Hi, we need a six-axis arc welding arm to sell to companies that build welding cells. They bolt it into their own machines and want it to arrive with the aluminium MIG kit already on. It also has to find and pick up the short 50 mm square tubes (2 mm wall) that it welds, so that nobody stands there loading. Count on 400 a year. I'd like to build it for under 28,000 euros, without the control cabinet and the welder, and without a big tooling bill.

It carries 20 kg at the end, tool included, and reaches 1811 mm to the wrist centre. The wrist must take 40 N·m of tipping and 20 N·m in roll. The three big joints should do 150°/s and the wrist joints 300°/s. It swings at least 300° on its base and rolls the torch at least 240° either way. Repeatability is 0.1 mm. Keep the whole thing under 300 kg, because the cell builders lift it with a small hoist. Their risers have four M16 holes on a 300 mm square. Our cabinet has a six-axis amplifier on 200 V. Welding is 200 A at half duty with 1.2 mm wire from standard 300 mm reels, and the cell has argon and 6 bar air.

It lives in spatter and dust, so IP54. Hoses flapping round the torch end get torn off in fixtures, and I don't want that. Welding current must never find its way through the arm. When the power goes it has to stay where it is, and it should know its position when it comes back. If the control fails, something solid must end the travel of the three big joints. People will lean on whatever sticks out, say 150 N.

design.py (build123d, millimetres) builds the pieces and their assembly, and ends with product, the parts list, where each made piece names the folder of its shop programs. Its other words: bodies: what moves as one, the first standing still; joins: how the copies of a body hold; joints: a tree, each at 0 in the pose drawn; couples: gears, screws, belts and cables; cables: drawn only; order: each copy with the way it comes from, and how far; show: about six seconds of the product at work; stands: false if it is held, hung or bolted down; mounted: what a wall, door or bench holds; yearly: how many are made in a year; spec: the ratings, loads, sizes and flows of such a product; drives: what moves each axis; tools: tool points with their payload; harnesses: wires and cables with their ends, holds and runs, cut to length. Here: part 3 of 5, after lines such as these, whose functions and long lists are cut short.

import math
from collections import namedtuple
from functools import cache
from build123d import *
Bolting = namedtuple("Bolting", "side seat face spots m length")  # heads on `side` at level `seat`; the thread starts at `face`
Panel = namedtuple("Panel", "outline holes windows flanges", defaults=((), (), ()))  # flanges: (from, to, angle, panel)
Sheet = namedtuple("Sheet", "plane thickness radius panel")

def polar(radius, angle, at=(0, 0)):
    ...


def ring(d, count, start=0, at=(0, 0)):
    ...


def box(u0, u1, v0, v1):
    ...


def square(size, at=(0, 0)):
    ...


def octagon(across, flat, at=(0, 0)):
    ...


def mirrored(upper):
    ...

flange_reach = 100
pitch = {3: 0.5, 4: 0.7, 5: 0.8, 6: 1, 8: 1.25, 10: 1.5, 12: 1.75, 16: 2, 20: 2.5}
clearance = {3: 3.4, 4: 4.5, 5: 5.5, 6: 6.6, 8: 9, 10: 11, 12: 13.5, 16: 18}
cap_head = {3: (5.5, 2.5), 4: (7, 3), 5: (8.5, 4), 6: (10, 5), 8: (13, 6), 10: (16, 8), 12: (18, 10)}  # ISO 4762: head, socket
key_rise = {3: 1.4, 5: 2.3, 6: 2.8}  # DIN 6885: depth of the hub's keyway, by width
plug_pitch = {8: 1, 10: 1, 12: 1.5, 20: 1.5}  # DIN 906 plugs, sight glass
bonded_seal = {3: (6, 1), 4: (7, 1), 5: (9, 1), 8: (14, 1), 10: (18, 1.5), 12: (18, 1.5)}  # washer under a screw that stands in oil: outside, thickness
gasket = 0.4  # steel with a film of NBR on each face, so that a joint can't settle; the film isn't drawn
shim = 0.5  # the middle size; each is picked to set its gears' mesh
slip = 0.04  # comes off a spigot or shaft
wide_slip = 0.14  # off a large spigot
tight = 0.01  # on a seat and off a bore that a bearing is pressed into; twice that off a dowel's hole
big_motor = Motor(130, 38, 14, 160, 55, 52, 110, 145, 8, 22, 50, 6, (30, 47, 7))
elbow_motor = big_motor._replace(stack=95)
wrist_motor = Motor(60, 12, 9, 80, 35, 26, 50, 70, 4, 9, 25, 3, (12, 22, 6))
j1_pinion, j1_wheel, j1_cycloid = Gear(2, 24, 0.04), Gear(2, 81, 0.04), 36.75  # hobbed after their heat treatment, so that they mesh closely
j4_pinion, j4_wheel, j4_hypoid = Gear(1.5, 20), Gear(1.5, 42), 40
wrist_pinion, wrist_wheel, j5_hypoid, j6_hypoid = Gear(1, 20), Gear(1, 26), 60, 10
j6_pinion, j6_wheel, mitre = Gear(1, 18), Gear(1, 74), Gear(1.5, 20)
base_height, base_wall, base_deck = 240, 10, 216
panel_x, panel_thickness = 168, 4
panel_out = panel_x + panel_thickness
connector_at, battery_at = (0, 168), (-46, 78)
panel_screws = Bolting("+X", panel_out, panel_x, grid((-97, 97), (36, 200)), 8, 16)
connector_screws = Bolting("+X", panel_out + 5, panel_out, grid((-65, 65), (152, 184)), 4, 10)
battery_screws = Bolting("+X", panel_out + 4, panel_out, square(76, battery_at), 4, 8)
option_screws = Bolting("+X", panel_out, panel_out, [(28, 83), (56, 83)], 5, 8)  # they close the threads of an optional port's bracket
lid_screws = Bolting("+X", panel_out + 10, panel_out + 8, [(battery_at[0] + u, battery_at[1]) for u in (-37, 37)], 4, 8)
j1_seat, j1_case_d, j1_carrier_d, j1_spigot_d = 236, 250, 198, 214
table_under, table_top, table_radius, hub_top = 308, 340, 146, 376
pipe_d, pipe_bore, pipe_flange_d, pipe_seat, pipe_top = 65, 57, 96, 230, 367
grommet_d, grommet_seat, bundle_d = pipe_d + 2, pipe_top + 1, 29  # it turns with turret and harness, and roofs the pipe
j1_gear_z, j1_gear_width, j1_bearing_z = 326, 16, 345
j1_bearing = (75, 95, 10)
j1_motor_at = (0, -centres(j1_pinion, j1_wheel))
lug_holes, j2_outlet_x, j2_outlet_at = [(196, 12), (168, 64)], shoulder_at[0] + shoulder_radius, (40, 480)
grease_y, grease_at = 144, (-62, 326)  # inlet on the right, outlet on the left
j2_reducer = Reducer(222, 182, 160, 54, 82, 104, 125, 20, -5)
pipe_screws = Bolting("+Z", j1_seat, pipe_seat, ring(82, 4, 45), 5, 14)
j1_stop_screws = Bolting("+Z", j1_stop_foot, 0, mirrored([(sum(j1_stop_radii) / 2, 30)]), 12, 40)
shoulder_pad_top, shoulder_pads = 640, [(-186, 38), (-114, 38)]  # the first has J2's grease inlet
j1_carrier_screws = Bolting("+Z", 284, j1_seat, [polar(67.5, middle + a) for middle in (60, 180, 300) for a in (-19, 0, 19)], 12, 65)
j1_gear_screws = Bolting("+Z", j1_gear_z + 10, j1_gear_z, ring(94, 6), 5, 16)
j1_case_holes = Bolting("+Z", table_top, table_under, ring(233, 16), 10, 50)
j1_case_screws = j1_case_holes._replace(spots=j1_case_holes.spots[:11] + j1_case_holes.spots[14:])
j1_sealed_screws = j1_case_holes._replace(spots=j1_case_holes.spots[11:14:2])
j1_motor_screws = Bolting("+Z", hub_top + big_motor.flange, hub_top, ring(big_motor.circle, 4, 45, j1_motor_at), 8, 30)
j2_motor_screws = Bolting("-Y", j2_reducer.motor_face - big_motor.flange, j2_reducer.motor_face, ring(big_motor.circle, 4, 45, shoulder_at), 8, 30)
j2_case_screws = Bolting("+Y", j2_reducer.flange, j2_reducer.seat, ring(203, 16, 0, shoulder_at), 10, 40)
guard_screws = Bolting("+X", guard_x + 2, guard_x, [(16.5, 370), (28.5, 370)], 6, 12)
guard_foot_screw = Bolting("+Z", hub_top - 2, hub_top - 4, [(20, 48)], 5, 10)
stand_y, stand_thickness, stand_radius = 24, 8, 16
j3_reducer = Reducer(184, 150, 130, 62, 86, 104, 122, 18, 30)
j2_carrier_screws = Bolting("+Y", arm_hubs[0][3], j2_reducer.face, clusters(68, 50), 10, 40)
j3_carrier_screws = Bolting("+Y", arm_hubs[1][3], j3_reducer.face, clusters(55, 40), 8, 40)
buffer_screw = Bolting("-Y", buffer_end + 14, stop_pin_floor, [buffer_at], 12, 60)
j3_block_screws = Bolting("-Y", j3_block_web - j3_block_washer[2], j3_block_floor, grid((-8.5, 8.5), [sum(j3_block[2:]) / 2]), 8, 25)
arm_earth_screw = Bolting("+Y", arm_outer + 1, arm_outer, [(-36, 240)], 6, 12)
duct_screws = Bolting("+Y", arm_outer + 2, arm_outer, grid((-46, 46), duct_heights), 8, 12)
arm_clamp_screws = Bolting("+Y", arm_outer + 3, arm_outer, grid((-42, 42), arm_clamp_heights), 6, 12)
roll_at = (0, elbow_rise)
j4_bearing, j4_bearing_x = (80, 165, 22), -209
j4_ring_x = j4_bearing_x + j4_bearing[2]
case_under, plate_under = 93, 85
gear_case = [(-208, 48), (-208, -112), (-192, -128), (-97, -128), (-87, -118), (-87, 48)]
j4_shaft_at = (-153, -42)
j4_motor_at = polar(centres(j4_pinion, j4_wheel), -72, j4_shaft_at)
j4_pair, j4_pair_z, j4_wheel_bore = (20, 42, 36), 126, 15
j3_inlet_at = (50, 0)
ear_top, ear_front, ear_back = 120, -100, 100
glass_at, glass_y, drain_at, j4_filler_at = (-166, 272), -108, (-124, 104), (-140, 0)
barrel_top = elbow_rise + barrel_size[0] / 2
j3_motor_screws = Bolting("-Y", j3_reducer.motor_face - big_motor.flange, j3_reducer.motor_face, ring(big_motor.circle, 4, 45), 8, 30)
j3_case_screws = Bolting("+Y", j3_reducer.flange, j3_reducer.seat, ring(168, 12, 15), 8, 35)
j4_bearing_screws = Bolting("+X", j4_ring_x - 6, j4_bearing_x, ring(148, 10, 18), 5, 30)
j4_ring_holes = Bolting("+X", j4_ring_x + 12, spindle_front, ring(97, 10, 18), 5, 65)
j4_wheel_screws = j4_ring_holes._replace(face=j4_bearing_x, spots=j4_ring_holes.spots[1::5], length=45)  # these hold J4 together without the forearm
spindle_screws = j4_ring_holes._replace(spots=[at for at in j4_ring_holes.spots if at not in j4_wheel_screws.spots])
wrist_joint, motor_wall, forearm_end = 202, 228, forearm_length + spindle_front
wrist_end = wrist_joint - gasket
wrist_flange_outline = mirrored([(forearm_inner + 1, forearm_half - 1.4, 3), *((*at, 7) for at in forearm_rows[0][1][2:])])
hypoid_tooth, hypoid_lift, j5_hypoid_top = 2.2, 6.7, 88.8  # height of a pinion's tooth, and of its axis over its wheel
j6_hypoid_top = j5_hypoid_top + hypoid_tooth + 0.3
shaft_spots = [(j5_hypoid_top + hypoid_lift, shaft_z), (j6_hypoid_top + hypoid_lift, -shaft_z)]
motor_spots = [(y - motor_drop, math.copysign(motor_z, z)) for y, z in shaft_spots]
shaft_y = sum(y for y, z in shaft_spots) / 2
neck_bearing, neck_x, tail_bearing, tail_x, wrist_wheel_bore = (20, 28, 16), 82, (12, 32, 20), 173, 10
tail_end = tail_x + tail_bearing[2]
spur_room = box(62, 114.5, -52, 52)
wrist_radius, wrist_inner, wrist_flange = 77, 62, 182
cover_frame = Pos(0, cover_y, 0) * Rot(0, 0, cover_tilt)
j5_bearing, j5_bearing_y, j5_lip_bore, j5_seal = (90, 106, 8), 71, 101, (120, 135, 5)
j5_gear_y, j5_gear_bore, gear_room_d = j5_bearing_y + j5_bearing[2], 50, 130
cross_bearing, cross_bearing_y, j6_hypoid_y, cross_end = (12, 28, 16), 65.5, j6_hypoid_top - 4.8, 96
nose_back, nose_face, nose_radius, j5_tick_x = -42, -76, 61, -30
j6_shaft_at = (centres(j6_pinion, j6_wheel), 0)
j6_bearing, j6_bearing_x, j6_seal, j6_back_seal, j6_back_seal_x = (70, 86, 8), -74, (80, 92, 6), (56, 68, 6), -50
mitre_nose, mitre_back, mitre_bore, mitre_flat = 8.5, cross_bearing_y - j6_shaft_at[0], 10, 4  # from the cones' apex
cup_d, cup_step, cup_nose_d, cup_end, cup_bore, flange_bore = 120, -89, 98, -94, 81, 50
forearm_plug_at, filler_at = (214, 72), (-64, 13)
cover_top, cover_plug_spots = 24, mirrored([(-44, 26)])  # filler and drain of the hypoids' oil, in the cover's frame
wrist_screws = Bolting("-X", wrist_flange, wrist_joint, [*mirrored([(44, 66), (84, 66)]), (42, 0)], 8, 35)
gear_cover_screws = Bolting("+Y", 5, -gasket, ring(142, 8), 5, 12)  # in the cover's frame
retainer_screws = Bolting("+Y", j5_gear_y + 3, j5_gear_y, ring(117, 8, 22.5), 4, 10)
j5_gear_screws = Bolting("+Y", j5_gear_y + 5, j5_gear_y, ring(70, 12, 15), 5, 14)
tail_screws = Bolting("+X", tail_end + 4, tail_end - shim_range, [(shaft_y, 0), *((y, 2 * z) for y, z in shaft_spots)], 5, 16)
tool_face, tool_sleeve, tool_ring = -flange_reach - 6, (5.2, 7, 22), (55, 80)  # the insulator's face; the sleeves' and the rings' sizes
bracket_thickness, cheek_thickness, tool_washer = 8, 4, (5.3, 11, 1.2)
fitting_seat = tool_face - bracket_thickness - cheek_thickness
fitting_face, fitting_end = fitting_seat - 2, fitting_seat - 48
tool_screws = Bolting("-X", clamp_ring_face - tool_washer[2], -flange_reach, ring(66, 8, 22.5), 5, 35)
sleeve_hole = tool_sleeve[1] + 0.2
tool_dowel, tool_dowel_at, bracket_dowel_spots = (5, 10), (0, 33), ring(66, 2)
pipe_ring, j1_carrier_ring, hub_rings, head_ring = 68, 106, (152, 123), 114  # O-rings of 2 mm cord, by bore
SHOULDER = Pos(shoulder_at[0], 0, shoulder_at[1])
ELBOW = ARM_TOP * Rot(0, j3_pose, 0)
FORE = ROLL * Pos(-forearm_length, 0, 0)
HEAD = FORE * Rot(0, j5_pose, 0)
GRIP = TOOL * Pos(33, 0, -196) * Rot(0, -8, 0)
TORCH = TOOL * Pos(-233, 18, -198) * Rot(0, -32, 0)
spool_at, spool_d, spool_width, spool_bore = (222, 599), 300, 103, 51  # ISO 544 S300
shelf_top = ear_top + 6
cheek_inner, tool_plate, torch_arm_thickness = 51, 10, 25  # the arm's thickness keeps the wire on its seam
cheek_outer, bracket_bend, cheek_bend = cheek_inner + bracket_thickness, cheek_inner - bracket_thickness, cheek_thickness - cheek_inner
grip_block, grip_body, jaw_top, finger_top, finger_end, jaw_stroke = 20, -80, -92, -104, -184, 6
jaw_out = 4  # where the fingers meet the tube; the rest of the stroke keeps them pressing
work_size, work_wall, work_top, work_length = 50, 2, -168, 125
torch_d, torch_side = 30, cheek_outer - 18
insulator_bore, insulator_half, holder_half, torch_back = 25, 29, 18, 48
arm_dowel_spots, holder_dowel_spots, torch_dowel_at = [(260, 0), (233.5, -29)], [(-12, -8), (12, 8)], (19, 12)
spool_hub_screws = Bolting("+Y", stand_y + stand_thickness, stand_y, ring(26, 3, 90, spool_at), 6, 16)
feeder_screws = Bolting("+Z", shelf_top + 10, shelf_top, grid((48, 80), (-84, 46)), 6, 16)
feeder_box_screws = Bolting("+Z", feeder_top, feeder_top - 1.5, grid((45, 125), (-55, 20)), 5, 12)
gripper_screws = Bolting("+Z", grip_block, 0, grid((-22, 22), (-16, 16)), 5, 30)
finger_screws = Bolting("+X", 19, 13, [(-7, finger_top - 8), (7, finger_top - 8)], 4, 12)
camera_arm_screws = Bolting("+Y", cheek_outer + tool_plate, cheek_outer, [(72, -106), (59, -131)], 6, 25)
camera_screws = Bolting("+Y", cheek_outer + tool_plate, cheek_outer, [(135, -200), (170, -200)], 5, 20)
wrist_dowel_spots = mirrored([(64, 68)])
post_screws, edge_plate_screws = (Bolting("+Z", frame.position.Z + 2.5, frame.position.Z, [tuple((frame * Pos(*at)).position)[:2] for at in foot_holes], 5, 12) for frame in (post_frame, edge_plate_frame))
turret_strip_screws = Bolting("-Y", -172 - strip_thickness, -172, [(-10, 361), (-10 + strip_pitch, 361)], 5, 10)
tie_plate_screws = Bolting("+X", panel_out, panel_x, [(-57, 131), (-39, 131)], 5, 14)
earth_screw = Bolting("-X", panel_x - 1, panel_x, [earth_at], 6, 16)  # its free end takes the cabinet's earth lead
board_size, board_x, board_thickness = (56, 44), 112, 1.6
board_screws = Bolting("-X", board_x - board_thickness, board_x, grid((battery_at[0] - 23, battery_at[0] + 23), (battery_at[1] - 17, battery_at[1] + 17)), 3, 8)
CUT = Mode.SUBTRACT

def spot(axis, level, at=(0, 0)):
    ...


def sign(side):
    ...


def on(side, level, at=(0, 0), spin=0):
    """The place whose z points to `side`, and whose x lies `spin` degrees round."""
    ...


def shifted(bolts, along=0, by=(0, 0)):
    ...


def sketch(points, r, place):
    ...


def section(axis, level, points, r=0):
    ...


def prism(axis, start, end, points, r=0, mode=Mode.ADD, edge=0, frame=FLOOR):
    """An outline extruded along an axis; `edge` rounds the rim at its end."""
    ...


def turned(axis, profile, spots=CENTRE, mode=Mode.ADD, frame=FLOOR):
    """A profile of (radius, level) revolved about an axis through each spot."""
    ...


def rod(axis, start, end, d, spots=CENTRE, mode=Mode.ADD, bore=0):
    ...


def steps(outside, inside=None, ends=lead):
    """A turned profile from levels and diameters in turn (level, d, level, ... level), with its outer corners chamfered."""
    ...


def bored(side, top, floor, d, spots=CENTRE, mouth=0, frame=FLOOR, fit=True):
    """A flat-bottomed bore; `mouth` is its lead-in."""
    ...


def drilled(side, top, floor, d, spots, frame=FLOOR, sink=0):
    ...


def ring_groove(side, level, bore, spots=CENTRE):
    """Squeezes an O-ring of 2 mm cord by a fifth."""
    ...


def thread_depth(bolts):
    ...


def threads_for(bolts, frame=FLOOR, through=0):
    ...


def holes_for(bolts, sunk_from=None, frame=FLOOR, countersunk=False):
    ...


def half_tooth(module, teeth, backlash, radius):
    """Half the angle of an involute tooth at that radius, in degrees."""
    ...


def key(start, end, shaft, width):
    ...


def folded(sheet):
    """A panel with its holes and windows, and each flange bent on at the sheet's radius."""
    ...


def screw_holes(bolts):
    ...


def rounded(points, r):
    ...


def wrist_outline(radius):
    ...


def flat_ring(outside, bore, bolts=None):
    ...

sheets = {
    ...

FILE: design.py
    "wrist_gasket": Sheet(on("+X", wrist_end), gasket, 0, Panel(wrist_flange_outline, [
        *screw_holes(wrist_screws), *((*at, 6.2) for at in wrist_dowel_spots)], [rounded(box(58, *spur_room[1], spur_room[2][1]), 7.5)])),
    "gear_cover_gasket": Sheet(on("-Y", 0), gasket, 0, Panel(rounded(wrist_outline(wrist_radius), 40), [(0, 0, 130), *screw_holes(gear_cover_screws)])),
    "j6_bearing_shim": Sheet(on("-X", j6_bearing_x - j6_bearing[2]), shim, 0, flat_ring(j6_bearing[1] - 0.2, cup_bore)),
    "j4_wheel_shim": Sheet(on("+X", j4_ring_x), shim, 0, flat_ring(114, j4_bearing[0] + 0.4, j4_ring_holes)),
    "j5_wheel_shim": Sheet(on("-Y", j5_gear_y + shim), shim, 0, flat_ring(j5_bearing[0] + 6, j5_gear_bore + 0.4, j5_gear_screws)),
    "tail_retainer": Sheet(on("+X", tail_end), tail_screws.seat - tail_end, 0, Panel(rounded(box(shaft_y - 20, shaft_y + 17, -51, 51), 8), [*screw_holes(tail_screws), *((*at, 24) for at in shaft_spots)])),
}


def sheet_piece(name, threaded=(), drill=(), reamed=(), sleeved=()):
    with BuildPart() as piece:
        folded(sheets[name])
        for bolts in threaded:
            threads_for(bolts, through=sheets[name].thickness)
        for bolts in drill:
            holes_for(bolts)
        for sizes in sleeved:
            drilled(*sizes)
        for sizes in reamed:
            bored(*sizes)
    return piece.part


def make_connector_panel():
    return sheet_piece("connector_panel", [connector_screws, battery_screws, option_screws])


def make_base_tie_plate():
    return sheet_piece("base_tie_plate")


def make_harness_post():
    return sheet_piece("harness_post")


def make_conduit_post():
    return sheet_piece("conduit_post")


def make_turret_cable_plate():
    return sheet_piece("turret_cable_plate")


def make_panel_gasket():
    return sheet_piece("panel_gasket")


def make_tie_strip():
    return sheet_piece("tie_strip")


def make_cable_guard():
    return sheet_piece("cable_guard")


def make_arm_cable_plate():
    return sheet_piece("arm_cable_plate")


def make_arm_duct():
    return sheet_piece("arm_duct")


def make_j4_motor_box():
    return sheet_piece("j4_motor_box")


def make_forearm_top_plate():
    return sheet_piece("forearm_top_plate")


def make_conduit_guard():
    return sheet_piece("conduit_guard")


def make_feeder_shelf():
    return sheet_piece("feeder_shelf", [feeder_screws])


def make_feeder_cover():
    return sheet_piece("feeder_cover")


def make_spool_stand():
    return sheet_piece("spool_stand")


def make_tool_bracket():
    pins = [(HEAD.inverse() * TORCH * Pos(x, 0, z)).position for x, z in arm_dowel_spots]
    return sheet_piece("tool_bracket", sleeved=[("+X", tool_face, tool_face - bracket_thickness, sleeve_hole, tool_screws.spots)],
                       reamed=[("+X", tool_face, tool_face - bracket_thickness, tool_dowel[0], bracket_dowel_spots), ("+Y", cheek_outer, cheek_inner, tool_dowel[0] - 2 * tight, [(p.X, p.Z) for p in pins])])


def make_tool_cheek():
    return sheet_piece("tool_cheek")


def make_camera_arm():
    return sheet_piece("camera_arm", drill=[camera_arm_screws, camera_screws])


def make_motor_plate_gasket():
    return sheet_piece("motor_plate_gasket")


def make_back_cover_gasket():
    return sheet_piece("back_cover_gasket")


def make_wrist_gasket():
    return sheet_piece("wrist_gasket")


def make_gear_cover_gasket():
    return sheet_piece("gear_cover_gasket")


def make_j6_bearing_shim():
    return sheet_piece("j6_bearing_shim")


def make_j4_wheel_shim():
    return sheet_piece("j4_wheel_shim")


def make_j5_wheel_shim():
    return sheet_piece("j5_wheel_shim")


def make_tail_retainer():
    return sheet_piece("tail_retainer")


def make_battery_board():
    """Fuses the backup battery and hands it out to the six encoders."""
    with BuildPart() as board:
        with BuildSketch():
            Rectangle(*board_size)
            with Locations([(y - battery_at[0], z - battery_at[1]) for y, z in board_screws.spots]):
                Circle(1.6, mode=CUT)
        extrude(amount=board_thickness)
    return board.part


def make_workpiece():
    with BuildPart() as tube:
        prism("Z", work_top - work_length, work_top, square(work_size))
        prism("Z", work_top - work_length, work_top, square(work_size - 2 * work_wall), mode=CUT)
    return tube.part


# ================================================================ Bought: fasteners, bearings and seals
def hexagon(across):
    return ring(across / math.cos(math.radians(30)), 6)


@cache
def cap_screw(m, length):
    head, socket = cap_head[m]
    with BuildPart() as screw:
        turned("Z", [(0, -length), (0.4 * m, -length), (m / 2, 0.1 * m - length), (m / 2, 0), (head / 2, 0), (head / 2, 0.9 * m), (head / 2 - 0.1 * m, m), (0, m)])
        prism("Z", 0.45 * m, m, hexagon(socket), mode=CUT)
    return screw.part


@cache
def sealed_screw(m, length):
    """With a captive washer that has a rubber lip bonded into it; z = 0 is the washer's underside."""
    outside, thickness = bonded_seal[m]
    with BuildPart() as screw:
        add(Pos(0, 0, thickness) * cap_screw(m, length))
        rod("Z", 0, thickness, outside)
    return screw.part


@cache
def sunk_screw(m, length):
    with BuildPart() as screw:
        turned("Z", [(0, -length), (m / 2, -length), (m / 2, -0.62 * m), (1.12 * m, 0), (0, 0)])
        prism("Z", -0.44 * m, 0, hexagon(0.6 * m), mode=CUT)
    return screw.part


@cache
def button_screw(m, length):
    with BuildPart() as screw:
        turned("Z", [(0, -length), (m / 2, -length), (m / 2, 0), (0.95 * m, 0), (0.95 * m, 0.1 * m), (0.55 * m, 0.55 * m, 0.4 * m), (0, 0.55 * m)])
        prism("Z", 0.2 * m, m, hexagon(0.6 * m), mode=CUT)
    return screw.part


@cache
def slotted_screw(m, length):
    with BuildPart() as screw:
        turned("Z", [(0, -length), (m / 2, -length), (m / 2, 0), (m, 0), (m, 0.6 * m, 0.2 * m), (0, 0.6 * m)])
        prism("Z", 0.3 * m, m, box(-2 * m, 2 * m, -0.15 * m, 0.15 * m), mode=CUT)
    return screw.part


@cache
def plug(m, length):
    with BuildPart() as screw:
        turned("Z", steps((-length, m, 0)))
        prism("Z", -0.4 * m, 0, hexagon(m / 2), mode=CUT)
    return screw.part


@cache
def cone_screw(m, length):
    with BuildPart() as screw:
        turned("Z", [(0, -length), (m / 10, -length), (m / 2, 0.4 * m - length), (m / 2, 0), (0, 0)])
        prism("Z", -0.6 * m, 0, hexagon(m / 2), mode=CUT)
    return screw.part


@cache
def nut(m, across, height):
    with BuildPart() as piece:
        prism("Z", 0, height, hexagon(across))
        rod("Z", 0, height, m, mode=CUT)
    return piece.part


@cache
def washer(bore, outside, thickness):
    with BuildPart() as piece:
        rod("Z", 0, thickness, outside, bore=bore)
    return piece.part


@cache
def pin(d, length):
    with BuildPart() as piece:
        turned("Z", steps((0, d, length)))
    return piece.part


@cache
def parallel_key(width, length):
    with BuildPart() as piece:
        prism("X", 0, width, box(-width / 2, width / 2, 0, length), width / 2 - 0.1)
    return piece.part


@cache
def needle_bearing(shaft, outside, width):
    """Without an inner ring; the bore is the needles' envelope."""
    with BuildPart() as piece:
        turned("Z", steps((0, outside, width), (0, shaft + slip, width), 0.3))
    return piece.part


@cache
def inner_ring(bore, outside, width):
    with BuildPart() as piece:
        turned("Z", steps((0, bore + 0.375 * (outside - bore), width), (0, bore, width), 0.3))
    return piece.part


@cache
def outer_ring(bore, outside, width):
    """With its rolling elements and shields."""
    with BuildPart() as piece:
        turned("Z", steps((0, outside, width), (0, outside - 0.375 * (outside - bore), width), 0.3))
        rod("Z", 0.4, width - 0.4, outside - 1, bore=bore + 0.375 * (outside - bore) + 0.06)
    return piece.part


def ball_path(bore, outside, width, play=0):
    """The section that a deep-groove bearing's balls sweep."""
    return rounded(square(0.3 * (outside - bore) + 2 * play, ((bore + outside) / 4, width / 2)), 0.125 * (outside - bore) + play)


def make_centre_bearing_inner():
    with BuildPart() as piece:
        add(inner_ring(*j1_bearing))
        turned("Z", ball_path(*j1_bearing, 0.03), mode=CUT)
    return piece.part


def make_centre_bearing_outer():
    """It floats in the turret; its balls, in the inner ring's groove, keep it in place."""
    with BuildPart() as piece:
        add(outer_ring(*j1_bearing))
        turned("Z", ball_path(*j1_bearing))
    return piece.part


def make_j4_bearing_inner():
    with BuildPart() as piece:
        rod("X", j4_bearing_x, j4_ring_x, 118, bore=j4_bearing[0])
        holes_for(j4_ring_holes)
    return piece.part


def make_j4_bearing_outer():
    with BuildPart() as piece:
        rod("X", j4_bearing_x, j4_ring_x, j4_bearing[1] - slip, bore=128)
        rod("X", j4_bearing_x + 1, j4_ring_x - 1, 130, bore=118.06)
        holes_for(j4_bearing_screws, j4_ring_x)
    return piece.part


@cache
def lip_seal(shaft, outside, width):
    r, big = shaft / 2, outside / 2
    with BuildPart() as seal:
        turned("Z", [(r + 0.8, 0), (big, 0), (big, width), (big - 1.5, width), (big - 1.5, 1.5), (r + 2.2, 1.5), (r + 2.2, 0.8 * width), (r + 0.6, 0.8 * width), (r - 0.1, 0.6 * width), (r - 0.1, 0.45 * width), (r + 0.8, 0.25 * width)])
    return seal.part


@cache
def o_ring(bore):
    with BuildPart() as seal:
        Torus(bore / 2 + 1, 1)
    return seal.part


# ================================================================ Bought: servo motors, each a stator, rotor, brake and encoder
def motor_outline(across):
    return octagon(across, across * math.tan(math.radians(22.5)))


def pilot_height(motor):
    return 5 if motor.square > 100 else 2.5


def motor_sockets(motor):
    """Side, level and place of the mouths of the power and the encoder socket."""
    brake, end = -motor.stack - motor.brake / 2, -motor.stack - motor.brake - motor.cap
    if motor is wrist_motor:
        return ("-Z", end - 6, (-12, 0)), ("-Z", end - 6, (13, 0))
    return ("+X", motor.square / 2 + 8, (0, brake)), ("+X", 0.31 * motor.square + 10, (0, end + 0.38 * motor.cap))


@cache
def stator(motor):
    with BuildPart() as piece:
        prism("Z", -motor.flange, 0, square(motor.square), motor.corner / 2)
        prism("Z", -motor.stack, -motor.flange, motor_outline(motor.square - 1), 3)
        turned("Z", steps((-1, motor.pilot - slip, pilot_height(motor))))
        rod("Z", -motor.stack, -motor.flange - 8, 0.5 * motor.square + 1, mode=CUT)
        rod("Z", -motor.stack, 6, motor.seal[0] + 0.06, mode=CUT)
        rod("Z", pilot_height(motor) - motor.seal[2], 6, motor.seal[1], mode=CUT)
        rod("Z", -motor.flange, 0, motor.m if motor is wrist_motor else clearance[motor.m], ring(motor.circle, 4, 45), CUT)
        ring_groove("+Z", 0, motor.pilot + 2)
    return piece.part


def shaft_seal(motor):
    """Flush in the motor's pilot, its lip toward the gears."""
    return Pos(0, 0, pilot_height(motor) - motor.seal[2]) * lip_seal(*motor.seal)

@cache
def rotor(motor):
    shoulder, back = 8 if motor.square > 100 else 4, -motor.stack - motor.brake
    with BuildPart() as piece:
        turned("Z", steps((back - 8, 0.4 * motor.square, back - 6, motor.seal[0], back + 12, 0.7 * motor.square, back + 16, motor.seal[0], 6 - motor.stack, 0.5 * motor.square, -motor.flange - 12, motor.seal[0], shoulder, motor.shaft - 0.02, motor.reach), ends=0.3))
        key(shoulder + 3, motor.reach - 2, motor.shaft, motor.key)
        rod("Z", motor.reach - 4 * motor.key, motor.reach, motor.key, mode=CUT)
    return piece.part


@cache
def brake(motor):
    back = -motor.stack - motor.brake
    side, mouth, at = motor_sockets(motor)[0]
    with BuildPart() as piece:
        prism("Z", back, -motor.stack, motor_outline(motor.square), 3)
        rod("Z", back + 11.7, back + 16.3, 0.7 * motor.square + 2, mode=CUT)
        rod("Z", back, -motor.stack, motor.seal[0] + 0.06, mode=CUT)
        if side == "+X":
            prism("X", motor.square / 2 - 1, mouth, square(0.26 * motor.square, at), 3)
    return piece.part


@cache
def encoder(motor):
    back = -motor.stack - motor.brake
    with BuildPart() as piece:
        prism("Z", back, back - 0.2 * motor.cap, motor_outline(motor.square), 3, edge=2)
        prism("Z", back, back - motor.cap, motor_outline((0.85 if motor is wrist_motor else 0.62) * motor.square), 6, edge=3)
        if motor.square > 100:  # a crown on the cap, and its four screws
            prism("Z", back, back - motor.cap - 4, motor_outline(0.46 * motor.square), 6, edge=2)
            add([on("-Z", back - 0.2 * motor.cap, at) * cap_screw(4, 6) for at in ring(0.76 * motor.square, 4, 45)])
        rod("Z", back - 10, back, 0.4 * motor.square + 2, mode=CUT)
        for (side, mouth, at), d in list(zip(motor_sockets(motor), (20, 15)))[motor is not wrist_motor:]:
            rod(side, mouth - sign(side) * 11, mouth, d, [at])
    return piece.part


# ================================================================ Bought: cycloidal reducers, hypoid sets and mitre gears
def make_j1_reducer_case():
    with BuildPart() as case:
        turned("Z", steps((base_height + 3, j1_case_d, table_under, j1_spigot_d - wide_slip, table_under + 5), (base_height + 3, j1_carrier_d + 0.06, 260, 206.06, 284, j1_carrier_d + 0.06, table_under + 5)))
        ring_groove("+Z", table_under, j1_spigot_d + 2)
        threads_for(j1_case_holes)
    return case.part


def make_j1_reducer_carrier():
    with BuildPart() as carrier:
        turned("Z", steps((j1_seat, j1_carrier_d - wide_slip, 260.05, 206, 283.95, j1_carrier_d, 298), (j1_seat, pipe_flange_d + 2, j1_seat + 8, pipe_d + 6, 288, 84.06, 298)))
        rod("Z", 298, 301, 20, ring(135, 3))
        rod("Z", 301, 309, 50, ring(135, 3))
        holes_for(j1_carrier_screws, 298)
    return carrier.part


def make_j1_reducer_input():
    with BuildPart() as sleeve:
        turned("Z", steps((288.05, 84, 315, 106, j1_gear_z, 80 - slip, j1_gear_z + 4), (288.05, pipe_d + 3, j1_gear_z + 4)))
        threads_for(j1_gear_screws)
    return sleeve.part


def reducer_case(unit, bolts):
    with BuildPart() as case:
        turned("Y", steps((unit.back, unit.body - slip, unit.seat, unit.outside, unit.flange, unit.body, unit.face - 9), (unit.back, unit.carrier + 0.02, unit.seat - 10, unit.carrier + 8.06, unit.flange - 6, unit.carrier + 0.02, unit.face - 9)))
        ring_groove("-Y", unit.seat, unit.body + 2)
        holes_for(bolts)
    return case.part


def reducer_carrier(unit, bolts):
    """With the two lobed discs as a collar, and the three crank gears in their recess."""
    planet, start = 0.3 * unit.carrier, unit.back - 14
    cranks = ring(planet + unit.stem + 1, 3, 30)
    with BuildPart() as carrier:
        turned("Y", steps((start, unit.carrier - 14, unit.back, unit.carrier - slip, unit.seat - 9.95, unit.carrier + 8, unit.flange - 6.05, unit.carrier - wide_slip, unit.face), (start, 40, unit.motor_face + 62, unit.stem + 0.1, unit.face)))
        rod("Y", unit.face - 16, unit.face, planet + 3, cranks, CUT)
        rod("Y", unit.face - 16, unit.face, unit.stem + 16, mode=CUT)
        rod("Y", unit.face - 16, unit.face - 3, 14, cranks)
        rod("Y", unit.face - 14, unit.face - 6, planet, cranks)
        threads_for(bolts)
    return carrier.part


def reducer_input(unit):
    start, floor = unit.motor_face + 8, unit.motor_face + big_motor.reach + 1
    with BuildPart() as gear:
        turned("Y", steps((start, 36, floor + 9, unit.stem, unit.face - 7), (start, big_motor.shaft, floor, clearance[6], unit.face - 7)))
        prism("Y", start, floor, box(0, big_motor.shaft / 2 + key_rise[6], -3, 3), mode=CUT)
    return gear.part


def face_teeth(axis, level, inner, outer, count):
    """The spiral gaps of a hypoid wheel, drawn straight."""
    step = 360 / count
    gaps = [section(axis, level - 2, [polar(inner - 1, a), polar(outer + 1, a + 14), polar(outer + 1, a + 14 + step / 2), polar(inner - 1, a + step / 2)]) for a in (k * step for k in range(count))]
    extrude(gaps, 3, dir=spot(axis, 1), mode=CUT)


def make_j4_hypoid_wheel():
    top = j4_shaft_at[0] - 12.2
    with BuildPart() as wheel:
        turned("X", steps((j4_ring_x + shim, 114, j4_ring_x + 2, 160, top), (j4_ring_x + shim, j4_bearing[0], spindle_screws.seat, 116, top), 0))
        holes_for(j4_ring_holes)
        face_teeth("X", top, 58, 80, j4_hypoid)
    return wheel.part


def make_j5_hypoid_wheel():
    under, rim, seat = j5_gear_y + shim, retainer_screws.seat + 0.5, j5_gear_screws.seat
    with BuildPart() as wheel:
        turned("Y", [(j5_gear_bore / 2, under), (48, under), (49.5, under + 0.5), (49.5, rim), (63, rim), (63, j5_hypoid_top), (50, j5_hypoid_top), (50, 86.5), (45, 86.5), (42, seat), (j5_gear_bore / 2, seat)])
        holes_for(j5_gear_screws, countersunk=True)
        face_teeth("Y", j5_hypoid_top, 50, 63, j5_hypoid)
    return wheel.part


def make_j6_hypoid_wheel():
    with BuildPart() as wheel:
        turned("Y", [(mitre_bore / 2, j6_hypoid_y), (35, j6_hypoid_y), (35, j6_hypoid_top), (24, j6_hypoid_top), (24, 89), (11, 89), (11, cross_end), (mitre_bore / 2, cross_end)])
        prism("Y", j6_hypoid_y, cross_end, box(mitre_flat, 6, -4, 4))
        face_teeth("Y", j6_hypoid_top, 24, 35, 3 * j6_hypoid)
    return wheel.part


def hypoid_pinion(head, neck, sizes, key_width, key_length):
    """From its tail bearing's outer face; head: (level, diameter) of its small and large end.
    The head is drawn as its root cone; the teeth stand `hypoid_tooth` higher, and pass the housing's bores and the other pair's wheel."""
    with BuildPart() as pinion:
        turned("Z", [(0, head[0][0]), *((d / 2, z) for z, d in head), (0, head[1][0])])
        turned("Z", steps((head[1][0], neck, *sizes), ends=0))
        prism("X", key_floor(sizes[-4], key_width), 10, box(-key_width / 2, key_width / 2, 2, 2 + key_length), key_width / 2 - 0.1, CUT)
    return pinion.part


def key_floor(shaft, width):
    return shaft / 2 - 0.6 * width


def make_j4_hypoid_pinion():
    return hypoid_pinion([(-84, 21), (-55, 24)], 24, (-j4_pair[2] - 5, 26, -j4_pair[2], j4_pair[0] + tight, -0.5, j4_wheel_bore, 23.5, 12, 31.5), 5, 20)


def wrist_hypoid_pinion(small_end, large_end):
    """The neck's needles run on the shaft itself."""
    return hypoid_pinion([(small_end - tail_end, 12), (large_end - tail_end, 13)], 13,
                         (64 - tail_end, 17, neck_x + 0.5 - tail_end, neck_bearing[0], -tail_bearing[2] - 5, 18, -tail_bearing[2], tail_bearing[0] + tight, -0.5, wrist_wheel_bore, 19.5, 8, 25.5), 3, 16)


@cache
def make_mitre_gear():
    """About its cone's apex."""
    m, virtual = mitre.module, mitre.teeth * math.sqrt(2)
    cone = m * virtual / 2
    flank = [polar(r, 180 / virtual - half_tooth(m, virtual, mitre.backlash, r) - 0.04) for r in (cone + m * f for f in (-1.25, -0.7, -0.3, 0.1, 0.6, 1.2))]
    with BuildPart() as gear:
        turned("Z", [(mitre_bore / 2, mitre_nose), (7.5, mitre_nose), (7.5, 11), (9.8, 11), (11.1, 9.7), (16, 14), (13, 17), (11.5, 17), (11.5, mitre_back - shim), (mitre_bore / 2, mitre_back - shim)])
        prism("Z", mitre_nose, mitre_back - shim, box(mitre_flat, 6, -4, 4))
        gap = loft([sketch(mirrored(flank), 0, lambda q: Vector(q[0] / math.sqrt(2), q[1], (2 * cone - q[0]) / math.sqrt(2)) * f) for f in (0.6, 1.1)], ruled=True, mode=Mode.PRIVATE).solid()
        add([Rot(0, 0, 360 * k / mitre.teeth) * gap for k in range(mitre.teeth)], mode=CUT)
    return gear.part


# ================================================================ Bought: fittings of base, turret and elbow
def make_eye_bolt():
    with BuildPart() as eye:
        turned("Z", [(0, -17), (5, -17), (5, 0), (12.5, 0), (12.5, 4), (8, 8), (0, 8)])
        with Locations(on("+Y", 0, (0, 23.5))):
            Torus(17.5, 5)
    return eye.part


def make_cable_grommet():
    """Slit on one side, so that it goes round the laid harness; sealant fills the slit and the gaps between the lines."""
    with BuildPart() as grommet:
        turned("Z", [(bundle_d / 2 + 2, 0), (grommet_d / 2, 0), (grommet_d / 2, 4), (grommet_d / 2 + 1.5, 4), (grommet_d / 2 + 1.5, 6.5, 1), (bundle_d / 2 + 3, 8), (bundle_d / 2 + 2, 11), (bundle_d / 2, 11), (bundle_d / 2, 4)])
    return grommet.part


def make_sight_glass():
    with BuildPart() as glass:
        turned("Z", [(0, -10), (10, -10), (10, 0), (14, 0), (14, 3), (12, 5), (9, 5), (8, 3), (0, 3)])
    return glass.part


def make_connector_socket():
    z = connector_at[1]
    with BuildPart() as socket:
        prism("X", panel_out, connector_screws.seat, box(-70, 70, z - 22, z + 22), 4)
        prism("X", panel_out, panel_out + 28, box(-59, 59, z - 21, z + 21), 5)
        prism("X", panel_x - 8, panel_out, box(-54, 54, z - 17, z + 17), 2)
        rod("Z", z - 25, z + 25, 5, [(panel_out + 16, y) for y in (-34, 34)])
        holes_for(connector_screws)
    return socket.part


def make_connector_lever():
    """A stirrup that turns on the socket's pegs and hooks over the hood's."""
    with BuildPart() as lever:
        prism("Z", -24, 24, [(10, 27), (24, 27), (43, 38), (43, 74), (30, 74), (10, 42)], 4)
        prism("Z", -22, 22, box(0, 50, 0, 72), mode=CUT)
        rod("Z", -25, 25, 5, [(16, 34), (36, 44)], CUT)
    return lever.part


def make_connector_hood():
    z = connector_at[1]
    with BuildPart() as hood:
        prism("X", panel_out + 28, panel_out + 92, box(-60, 60, z - 21.5, z + 21.5), 7, edge=6)
        rod("Z", z - 25, z + 25, 5, [(panel_out + 36, y) for y in (-44, 44)])
        turned("Y", steps((55, 36, 74, 42, 92), (55, 26, 92), 1), [(panel_out + 64, z)])
    return hood.part


def make_battery_case():
    with BuildPart() as case:
        prism("X", panel_out, battery_screws.seat, square(86, battery_at), 4)
        prism("X", panel_out, lid_screws.face, octagon(86, 52, battery_at), 2)
        prism("X", board_x + 6, panel_out, square(62, battery_at), 6)
        rod("X", board_x, board_x + 7, 7, board_screws.spots)
        rod("X", lid_screws.face - 50, lid_screws.face, 26.6, square(28, battery_at), CUT)
        holes_for(battery_screws)
        rod("X", panel_out + 0.5, lid_screws.face, 4, lid_screws.spots, CUT)
        threads_for(board_screws)
    return case.part


def make_battery_lid():
    with BuildPart() as lid:
        prism("X", lid_screws.face, lid_screws.seat, octagon(86, 52, battery_at), 2)
        half = [(41, 17), (41, 25), (25, 41), (-25, 41), (-41, 25), (-41, 17)]  # raised, with a V round each screw
        prism("X", lid_screws.face, lid_screws.seat + 4, [(battery_at[0] + s * u, battery_at[1] + s * v, *r) for s in (1, -1) for u, v, *r in [(28, 0, 6), *half]], 2, edge=1)
        holes_for(lid_screws)
    return lid.part


@cache
def bulkhead(thread, across, reach, bore):
    """A panel fitting: its collar on z = 0, its thread through the panel."""
    with BuildPart() as fitting:
        turned("Z", steps((-16, thread, reach)))
        prism("Z", 0, 9, hexagon(across))
        rod("Z", -16 if bore < 8 else 6, reach, bore, mode=CUT)
    return fitting.part


# ================================================================ Bought: welding outfit, gripper and camera
def make_spool_axle():
    with BuildPart() as axle:
        turned("Y", steps((stand_y - 100, 24, stand_y - 18, 40, stand_y), ends=0))
        threads_for(shifted(spool_hub_screws, by=(-spool_at[0], -spool_at[1])))
    return axle.part


def make_spool_hub():
    near = stand_y - 6 - spool_width
    with BuildPart() as hub:
        turned("Y", steps((near - 14, 48, near + 1, spool_bore - 0.3, stand_y - 6, 110, stand_y - 2), (near - 14, 0, stand_y - 100.05, 24.1, stand_y - 18.05, 40.1, stand_y - 2), 0)[:-2] + [(0, near - 14)])
    return hub.part


def make_spool():
    far = stand_y - 6
    with BuildPart() as spool:
        turned("Y", steps((far - spool_width, spool_d, far - spool_width + 5, 110, far - 5, spool_d, far), (far - spool_width, spool_bore, far - spool_width + 5, 102, far - 5, spool_bore, far), 1))
        windows = [[polar(r, a + da) for r, da in ((inner, -half), (outer, -half), (outer, half), (inner, half))] for a in range(0, 360, 45) for inner, outer, half in ((88, 132, 11),)]
        extrude([section("Y", far - spool_width, window, 4) for window in windows], spool_width, dir=(0, 1, 0), mode=CUT)
    return spool.part


def make_wire_coil():
    with BuildPart() as coil:
        rod("Y", stand_y - 1 - spool_width, stand_y - 11, 270, bore=110)
    return coil.part


def make_wire_feeder():
    with BuildPart() as feeder:
        prism("Z", shelf_top, feeder_screws.seat, box(36, 92, -94, 55), 6)
        prism("Z", shelf_top + 4, feeder_box_screws.face, box(32, 148, -72, 34), 8)
        rod("X", 14, 33, 26, [roll_at])
        rod("Y", -102, -71, 76, [(92, 268)])
        holes_for(feeder_screws)
        threads_for(feeder_box_screws)
    return feeder.part


def make_conduit_fitting():
    with BuildPart() as fitting:
        turned("X", steps((fitting_end, 52, fitting_face, tool_ring[1], fitting_seat, flange_bore - 0.4, tool_face), (fitting_end, 39, fitting_end + 12, 45, tool_face)))
        rod("X", fitting_face, tool_face, sleeve_hole, tool_screws.spots, CUT)
    return fitting.part


def make_torch():
    bend = Pos(-165, 0, -100)
    with BuildPart() as torch:
        turned("X", steps((-165, 17, -48, torch_d - 1, -insulator_half, insulator_bore, insulator_half, torch_d - 1, torch_back), ends=0))
        revolve(on("+X", -165) * Face(Wire.make_circle(8.5)), Axis(bend.position, (0, -1, 0)), 30)
        turned("X", [(0, 0), (11, 0), (11, -56), (8, -80), (6.5, -80), (6.5, -60), (3, -60), (2, -82), (0, -82)], frame=bend * Rot(0, -30, 0) * Pos(0, 0, 100))
    return torch.part


def make_torch_insulator():
    """Keeps the welding current out of the holder; its collar and lug set the torch's reach and turn."""
    with BuildPart() as sleeve:
        turned("X", steps((-insulator_half, torch_d, -holder_half - 4, torch_d + 8, -holder_half, torch_d - slip, insulator_half), (-insulator_half, insulator_bore, insulator_half), 0))
        rod("X", -holder_half - 4, -holder_half, 14, [torch_dowel_at], bore=tool_dowel[0] + slip)
    return sleeve.part


def make_gripper_body():
    with BuildPart() as body:
        prism("Z", grip_body, 0, box(-30, 30, -24, 24), 4)
        rod("Z", grip_body, grip_body + 10, 5, gripper_screws.spots, CUT)
        threads_for(gripper_screws)
    return body.part


def jaw_section(play):
    return [(s * (y + play), z) for s in (1, -1) for y, z in [(9, grip_body - 3 + play), (9, grip_body - 8 - play), (5, grip_body - 8 - play), (5, jaw_top - 1)][::s]]


def make_gripper_guide():
    with BuildPart() as guide:
        prism("Z", jaw_top, grip_body, box(-34, 34, -24, 24), 2)
        rod("Z", grip_body, grip_body + 10, 5, gripper_screws.spots)  # the unit's own screws into its body
        prism("X", -25 - jaw_stroke, 25 + jaw_stroke, jaw_section(0.04), mode=CUT)
    return guide.part


def make_gripper_jaw():
    with BuildPart() as jaw:
        prism("X", jaw_out, jaw_out + 25, jaw_section(0))
        prism("Z", finger_top, jaw_top - 0.04, box(jaw_out, jaw_out + 25, -15, 15))
        prism("Z", finger_top - 16, finger_top, box(jaw_out, finger_screws.face, -15, 15))
        rod("X", jaw_out, finger_screws.face, finger_screws.m, finger_screws.spots, CUT)
    return jaw.part


def make_camera():
    with BuildPart() as camera:
        prism("Y", cheek_outer, cheek_outer - 86, [(82, -284), (186, -284), (186, -164), (119, -164), (119, -224), (82, -224)], 4, edge=3)
        threads_for(camera_screws)
    return camera.part


def make_camera_hood():
    with BuildPart() as hood:
        prism("Z", -296, -284, box(88, 182, cheek_outer - 81, cheek_outer - 5), 5)
        turned("Z", [(0, -295), (20, -295), (20, -308), (17, -308), (17, -300), (0, -300)], [(160, cheek_outer - 43)])
    return hood.part


# ================================================================ Places
def bearing_to(at, other):
    return math.degrees(math.atan2(other[1] - at[1], other[0] - at[0]))


def places(frame, bolts):
    return [frame * on(bolts.side, bolts.seat, at) for at in bolts.spots]


def screws(frame, *boltings, kind=cap_screw):
    return [place * kind(bolts.m, bolts.length) for bolts in boltings for place in places(frame, bolts)]


def strip_place(frame, bolts):
    return frame * on(bolts.side, bolts.face, bolts.spots[0], bearing_to(*bolts.spots))


J1_MOTOR = on("-Z", hub_top, j1_motor_at, -90)
J2_MOTOR = SHOULDER * on("+Y", j2_reducer.motor_face, spin=-90)
J3_MOTOR = ELBOW * on("+Y", j3_reducer.motor_face, spin=-90)
J4_MOTOR = ELBOW * on("+Z", plate_under, j4_motor_at, 90)
WRIST_MOTORS = [FORE * on("-X", motor_wall, at, 90) for at in motor_spots]
J1_WHEEL = Rot(0, 0, -90 + 180 / j1_wheel.teeth)
J1_ROTOR = on("-Z", hub_top, j1_motor_at, 90)
J2_ROTOR = SHOULDER * on("+Y", j2_reducer.motor_face)
J3_ROTOR = ELBOW * on("+Y", j3_reducer.motor_face)
J4_ROTOR = ELBOW * on("+Z", plate_under, j4_motor_at, bearing_to(j4_motor_at, j4_shaft_at))
J4_SHAFT = ELBOW * on("-Z", j4_pair_z, j4_shaft_at, bearing_to(j4_shaft_at, j4_motor_at) + 180 / j4_wheel.teeth)
WRIST_ROTORS = [FORE * on("-X", motor_wall, at, bearing_to(at, other)) for at, other in zip(motor_spots, shaft_spots)]
WRIST_SHAFTS = [FORE * on("+X", tail_end, at, bearing_to(at, other) + 180 / wrist_wheel.teeth) for at, other in zip(shaft_spots, motor_spots)]
j6_phase = 180 / j6_pinion.teeth
J6_SHAFT = HEAD * Pos(0, *j6_shaft_at) * Rot(j6_phase, 0, 0)
CROSS_SHAFT = HEAD * Rot(0, j6_phase + 180 / mitre.teeth, 0)
MITRES = [J6_SHAFT * on("-X", 0), CROSS_SHAFT * on("+Y", j6_shaft_at[0])]
SPOOL = Pos(spool_at[0], 0, spool_at[1])
JAWS = [GRIP, GRIP * Rot(0, 0, 180)]
OIL_PLUGS = [on("+Y", grease_y, grease_at), ELBOW * on("-Y", gear_case[2][1], drain_at), HEAD * on("+Z", nose_radius, filler_at),
             on("-Y", -grease_y, grease_at), ELBOW * on("+Z", barrel_top, j4_filler_at), on("+Z", shoulder_pad_top, shoulder_pads[0]),
             ELBOW * on("+X", ear_back, j3_inlet_at), *(FORE * cover_frame * on("+Y", cover_top, at) for at in cover_plug_spots), on("+X", j2_outlet_x, j2_outlet_at)]
TOOL_DOWELS = [HEAD * on("-X", 6 - flange_reach, tool_dowel_at), *(HEAD * on("-X", tool_face + 4, at) for at in bracket_dowel_spots),
               *(TORCH * on("+Y", torch_side - 6, at) for at in arm_dowel_spots), *(TORCH * on("+Y", torch_side - 4, at) for at in holder_dowel_spots),
               TORCH * on("-X", 6 - holder_half, torch_dowel_at)]

# ================================================================ Parts list
YELLOW, GREY, SLATE, RED = "#f2cc0c paint", "#3d3f42 paint", "#1f2c36 paint", "#c8201c plastic"
BLACK, BLACKENED, ZINC, RUBBER = "black plastic", "blackened steel", "zinc steel", "black rubber"
IRON, CAST, PLATE, SHEET, STEEL = "cast iron", "aluminium A356", "aluminium 6061-T6", "steel DC01", "steel C45"
GEAR_STEEL, RACE, TEMPERED, BRACKET = "case-hardening steel 16MnCr5", "bearing steel 100Cr6", "alloy steel 42CrMo4", "structural steel S355"
BUFFER, LAMINATE = "TPU", "phenolic laminate"
MAIN_MOTOR = "AC servo motor 200 V 2500 W, 11 N m, 32 peak, 4200 rpm, frame 130, IP54 with its plugs fitted, with 18 N m brake, absolute encoder and a seat for oil seal 30x47x7"
ELBOW_MOTOR = "AC servo motor 200 V 1200 W, 5.7 N m, 16 peak, 4200 rpm, frame 130, IP54 with its plugs fitted, with 9 N m brake, absolute encoder and a seat for oil seal 30x47x7"
ROLL_MOTOR = "AC servo motor 200 V 750 W, 1.6 N m, 4.8 peak, 5200 rpm, frame 80, IP54 with its plugs fitted, with 2.5 N m brake, absolute encoder and a seat for oil seal 18x30x7"
WRIST_MOTOR = "AC servo motor 200 V 400 W, 1.1 N m, 3.3 peak, 5000 rpm, frame 60, IP54 with its plugs fitted, with 1.7 N m brake, absolute encoder and a seat for oil seal 12x22x6"
J1_REDUCER = "hollow two-stage cycloidal reducer, size 100C, 1:36.75, 980 N m, with main bearings and seal, 16 x M10 on 233"
J2_REDUCER = "two-stage cycloidal reducer, size 125N, 1:137, 1225 N m, with main bearings and seal"
J3_REDUCER = "two-stage cycloidal reducer, size 60N, 1:133, 600 N m, with main bearings and seal"
J4_HYPOID, J5_HYPOID, J6_HYPOID = (f"high-ratio hypoid reducer set 1:{ratio}, lapped pair" for ratio in (j4_hypoid, j5_hypoid, j6_hypoid))
J4_BEARING = "crossed roller bearing RU124, 80x165x22, ten holes in each ring"
J5_BEARING, J6_BEARING = ("full-complement crossed roller bearing {}x{}x{}, width matched to 0.02".format(*size) for size in (j5_bearing, j6_bearing))
J4_PAIR = "preloaded pair of taper roller bearings 32004 X, back to back with spacers, 20x42x36"
TAIL_PAIR = "preloaded pair of open angular ball bearings 7201 B, back to back, 12x32x20"
CROSS_PAIR = "preloaded pair of open angular ball bearings 7001 A, back to back, 12x28x16"
THRUST_BEARING = "needle thrust bearing AXK 1226 with two washers, 12x26x4"
CONNECTOR = "heavy-duty connector 24B with six modules, 16 A contacts for J1 and J2, hood and gaskets, IP65"
SPOOL_HUB, WIRE_SPOOL = "spool hub with friction brake", "S300 spool of aluminium welding wire 1.2 mm, 7 kg"
GRIPPER = "pneumatic parallel gripper, double-acting cylinder 25, 6 bar, 180 N, stroke 6 mm a jaw"
CAMERA, MIG_TORCH = "3D laser vision sensor 24 V 6 W", "air-cooled robot MIG torch 200 A, 30 degree neck, with insulated shank"


def made(folder, material, finish, **more):
    return dict(folder=folder, material=material, finish=finish, **more)


def bought(name, finish=None, material=None, grams=None, threads=None, **more):
    return {word: value for word, value in dict(bought=name, finish=finish, material=material, grams=grams, threads=threads, **more).items() if value}


def fastener(bolts, standard="ISO4762", finish=BLACKENED):
    return bought(f"{standard} M{bolts.m}x{bolts.length}", finish)


def male(d, lead_mm, start, end, axis="Z", at=(0, 0)):
    return [{"male": True, "d": d, "pitch": lead_mm, "from": list(spot(axis, start, at)), "to": list(spot(axis, end, at))}]


def sealed_fastener(bolts):
    return bought(f"socket screw M{bolts.m}x{bolts.length}, class 12.9, with captive bonded washer", BLACKENED, TEMPERED, threads=male(bolts.m, pitch[bolts.m], 0, bonded_seal[bolts.m][1] - bolts.length))


def bore_thread(*sizes):
    return [{**male(*sizes)[0], "male": False}]


def female(bolts, depth=None):
    return [bore_thread(bolts.m, pitch[bolts.m], bolts.face, bolts.face - sign(bolts.side) * (depth or thread_depth(bolts)), bolts.side, at)[0] for at in bolts.spots]


def shaft_thread(motor):
    return bore_thread(motor.key, pitch[motor.key], motor.reach, motor.reach - 4 * motor.key)


def shaft_seal_of(motor, grams):
    return bought("double-lip oil seal {}x{}x{} for 0.5 bar".format(*motor.seal), RUBBER, "rubber FKM", grams)


def flange_threads(motor):
    return female(Bolting("+Z", 0, 0, ring(motor.circle, 4, 45), motor.m, 0), motor.flange)


# Open cut edges are chamfered 0.3 or tumbled; what neither reaches is broken by hand before the coat. These breaks aren't drawn
# Screws are class 12.9 (countersunk and button heads 10.9). All but the lid's are set with threadlocker, as are the nuts on the shafts.
# That also seals the plugs and the only threads that run from oil to air: the J4 bearing's and two of the J4 motor's.
# The spindle's face on the forearm and the J6 cup's on the head get flange sealant. These films aren't drawn, the plugs' taper isn't, and the wire is alloy 5356
pieces = {
    "Base": made("base", IRON, GREY),
    "Connector panel": made("connector_panel", SHEET, GREY),
    "Panel gasket": made("panel_gasket", "foam", RUBBER),
    "Panel screw": fastener(panel_screws),
    "Option screw": fastener(option_screws),
    "Base tie plate": made("base_tie_plate", SHEET, ZINC),
    "Tie plate screw": fastener(tie_plate_screws),
    "Tie plate nut": bought("ISO4032 M5"),
    "Earth washer": bought("serrated earth washer M6", "zinc steel", "spring steel", 0.5),
    "Earth screw": fastener(earth_screw),
    "Earth nut": bought("ISO4032 M6"),
    "Connector socket": bought(CONNECTOR, "grey paint", "aluminium A380", 380),
    "Connector hood": bought(CONNECTOR, "grey paint", "aluminium A380", 420),
    "Connector lever": bought(CONNECTOR, ZINC, SHEET, 35),
    "Connector screw": fastener(connector_screws),
    "Battery case": bought("IP54 panel battery case for four C cells, 6 V, with gaskets, contacts, leads and brass inserts", BLACK, "ABS", 110, female(lid_screws, 7.5) + female(board_screws)),
    "Battery screw": fastener(battery_screws),
    "Cell": bought("alkaline cell LR14 1.5 V", "zinc steel", "zinc", 68),
    "Battery lid": bought("lid of the battery case, with bridging contacts", BLACK, "ABS", 30),
    "Lid screw": bought("slotted pan head screw, ISO 1580 M4x8", ZINC, STEEL, 1.4, male(lid_screws.m, pitch[lid_screws.m], 0, -lid_screws.length)),
    "Battery board": made("battery_board", "FR4", "green"),
    "Board screw": fastener(board_screws),
    "Hose port": bought("bulkhead push-in union for 6 mm hose, M14x1", "brass", "brass C360", 35, male(14, 1, 0, -16)),
    "Camera port": bought("M12 8-pole panel feed-through, M14x1", "chrome", "brass C360", 30, male(14, 1, 0, -16)),
    "Port nut": bought("panel nut M14x1", "brass", "brass C360", 4, bore_thread(14, 1, 0, 4)),
    "Weld terminal": bought("insulated welding panel socket 200 A, M20x1.5", BLACK, "PA6", 90, male(20, 1.5, 0, -16)),
    "Terminal nut": bought("panel nut M20x1.5", BLACK, "PA6", 2, bore_thread(20, 1.5, 0, 5)),
    "Cable pipe": made("cable_pipe", TEMPERED, BLACKENED),
    "Pipe O-ring": bought(f"ORING {pipe_ring}x2", RUBBER, "rubber NBR"),
    "J1 carrier O-ring": bought(f"ORING {j1_carrier_ring}x2", RUBBER, "rubber NBR"),
    "Pipe screw": fastener(pipe_screws),
    "J1 stop": made("j1_stop", BRACKET, BLACKENED),
    "J1 stop screw": fastener(j1_stop_screws),
    "J1 reducer carrier": bought(J1_REDUCER, "steel", GEAR_STEEL, 11500),
    "J1 reducer case": bought(J1_REDUCER, BLACKENED, GEAR_STEEL, 7800, female(j1_case_holes)),
    "J1 reducer input": bought(J1_REDUCER, "steel", GEAR_STEEL, 850, female(j1_gear_screws)),
    "J1 carrier screw": sealed_fastener(j1_carrier_screws),
    "J1 O-ring": bought("ORING 216x2", RUBBER, "rubber NBR"),
    "J1 centre gear": made("j1_centre_gear", TEMPERED, "steel"),
    "J1 gear screw": fastener(j1_gear_screws),
    "Centre bearing inner": bought("ball bearing 6815, 75x95x10", "steel", RACE, 60),
    "Centre bearing outer": bought("ball bearing 6815, 75x95x10", "steel", RACE, 90),
    "Turret": made("turret", IRON, YELLOW),
    "Tube seal": bought("oil seal 65x80x8", RUBBER, "rubber FKM", 22),
    "Cable grommet": bought("split cable grommet IP65 for a 67 bore and a bundle of 28 to 32", RUBBER, "rubber NBR", 25),
    "J1 case screw": fastener(j1_case_screws),
    "J1 sealed screw": sealed_fastener(j1_sealed_screws),
    "Main motor stator": bought(MAIN_MOTOR, "black paint", "electrical steel M400-50A", 6000),
    "Main motor rotor": bought(MAIN_MOTOR, "steel", STEEL, 2900, shaft_thread(big_motor)),
    "Main motor brake": bought(MAIN_MOTOR, "black paint", STEEL, 2200),
    "Main motor encoder": bought(MAIN_MOTOR, RED, "PBT-GF30", 400),
    "Motor seal": shaft_seal_of(big_motor, 12),
    "Motor O-ring": bought("ORING 112x2", RUBBER, "rubber NBR"),
    "J1 pinion": made("j1_pinion", TEMPERED, "steel"),
    "J1 pinion washer": bought("shaft end washer 6.6x28x3", BLACKENED, STEEL, 14),
    "J1 pinion screw": bought("ISO4762 M6x16"),
    "J1 motor screw": fastener(j1_motor_screws),
    "Eye bolt": bought("DIN 580 eye bolt M10", "zinc steel", STEEL, 110, male(10, 1.5, 0, -17)),
    "Oil plug": bought("DIN 906 screw plug M10x1", BLACKENED, STEEL, 4, male(10, plug_pitch[10], 0, -8)),
    "Harness post": made("harness_post", BRACKET, ZINC),
    "Post screw": fastener(post_screws),
    "Turret cable plate": made("turret_cable_plate", BRACKET, YELLOW),
    "Cable plate screw": fastener(edge_plate_screws),
    "Tie strip": made("tie_strip", BRACKET, ZINC),
    "Turret strip screw": fastener(turret_strip_screws, "ISO7380"),
    "Cable guard": made("cable_guard", BRACKET, YELLOW),
    "Guard screw": fastener(guard_screws),
    "Guard foot screw": fastener(guard_foot_screw),
    "J2 reducer case": bought(J2_REDUCER, BLACKENED, GEAR_STEEL, 4300),
    "J2 reducer carrier": bought(J2_REDUCER, "steel", GEAR_STEEL, 9600, female(j2_carrier_screws)),
    "J2 reducer input": bought(J2_REDUCER, "steel", GEAR_STEEL, 400),
    "J2 O-ring": bought("ORING 184x2", RUBBER, "rubber NBR"),
    "J2 case screw": fastener(j2_case_screws),
    "J2 motor screw": fastener(j2_motor_screws),
    "J2 draw bolt": bought("ISO4762 M6x90"),
    "Lower arm": made("lower_arm", CAST, YELLOW),
    "J2 carrier screw": sealed_fastener(j2_carrier_screws),
    "J2 carrier O-ring": bought(f"ORING {hub_rings[0]}x2", RUBBER, "rubber NBR"),
    "Arm earth screw": fastener(arm_earth_screw),
    "Grease plug": bought("DIN 906 screw plug M12x1.5", BLACKENED, STEEL, 7, male(12, plug_pitch[12], 0, -10)),
    "Stop pin": made("stop_pin", STEEL, BLACKENED),
    "Stop buffer": made("stop_buffer", BUFFER, RUBBER),
    "Buffer screw": fastener(buffer_screw),
    "J3 stop block": made("j3_stop_block", STEEL, BLACKENED),
    "J3 block washer": bought("hardened washer 8.4x16x1.6, 300 HV", BLACKENED, STEEL, 2),
    "J3 block screw": fastener(j3_block_screws),
    "Arm cable plate": made("arm_cable_plate", BRACKET, YELLOW),
    "Arm plate screw": fastener(arm_clamp_screws),
    "Arm duct": made("arm_duct", SHEET, YELLOW),
    "Duct screw": fastener(duct_screws),
    "J3 reducer case": bought(J3_REDUCER, BLACKENED, GEAR_STEEL, 2700),
    "J3 reducer carrier": bought(J3_REDUCER, "steel", GEAR_STEEL, 5900, female(j3_carrier_screws)),
    "J3 reducer input": bought(J3_REDUCER, "steel", GEAR_STEEL, 320),
    "J3 O-ring": bought("ORING 152x2", RUBBER, "rubber NBR"),
    "J3 carrier screw": sealed_fastener(j3_carrier_screws),
    "J3 carrier O-ring": bought(f"ORING {hub_rings[1]}x2", RUBBER, "rubber NBR"),
    "J3 case screw": fastener(j3_case_screws),
    "Elbow housing": made("elbow_housing", CAST, YELLOW),
    "J3 stop pin": made("j3_stop_pin", TEMPERED, BLACKENED),
    "J3 buffer": made("j3_buffer", BUFFER, RUBBER),
    "J3 motor stator": bought(ELBOW_MOTOR, "black paint", "electrical steel M400-50A", 3200),
    "J3 motor rotor": bought(ELBOW_MOTOR, "steel", STEEL, 1600, shaft_thread(elbow_motor)),
    "J3 motor brake": bought(ELBOW_MOTOR, "black paint", STEEL, 2000),
    "J3 motor encoder": bought(ELBOW_MOTOR, RED, "PBT-GF30", 400),
    "J3 motor screw": fastener(j3_motor_screws),
    "J3 draw bolt": bought("ISO4762 M6x50"),
    "Sight glass": bought("oil sight glass M20x1.5", "aluminium", PLATE, 12, male(20, plug_pitch[20], 0, -10)),
    "J4 bearing inner": bought(J4_BEARING, "steel", RACE, 900),
    "J4 bearing outer": bought(J4_BEARING, "steel", RACE, 1700),
    "J4 bearing screw": fastener(j4_bearing_screws),
    "J4 seal": bought("oil seal 110x130x8", RUBBER, "rubber FKM", 50),
    "J4 spindle": made("j4_spindle", TEMPERED, BLACKENED),
    "J4 wheel shim": made("j4_wheel_shim", SHEET, "steel"),
    "J4 pinion shim": bought("DIN 988 shim 30x42x0.5", "steel", SHEET, 3),
    "J4 hypoid wheel": bought(J4_HYPOID, "steel", GEAR_STEEL, 1800),
    "J4 hypoid pinion": bought(J4_HYPOID, "steel", GEAR_STEEL, 290, male(12, 1.75, 23.5, 31.5)),
    "Spindle screw": sealed_fastener(spindle_screws),

    "J4 wheel screw": sealed_fastener(j4_wheel_screws),
    "Spindle dowel": bought("ISO2338 6x16"),
    "J4 pinion bearing inner": bought(J4_PAIR, "steel", RACE, 90),
    "J4 pinion bearing outer": bought(J4_PAIR, "steel", RACE, 140),
    "J4 retainer": made("j4_retainer", STEEL, BLACKENED),
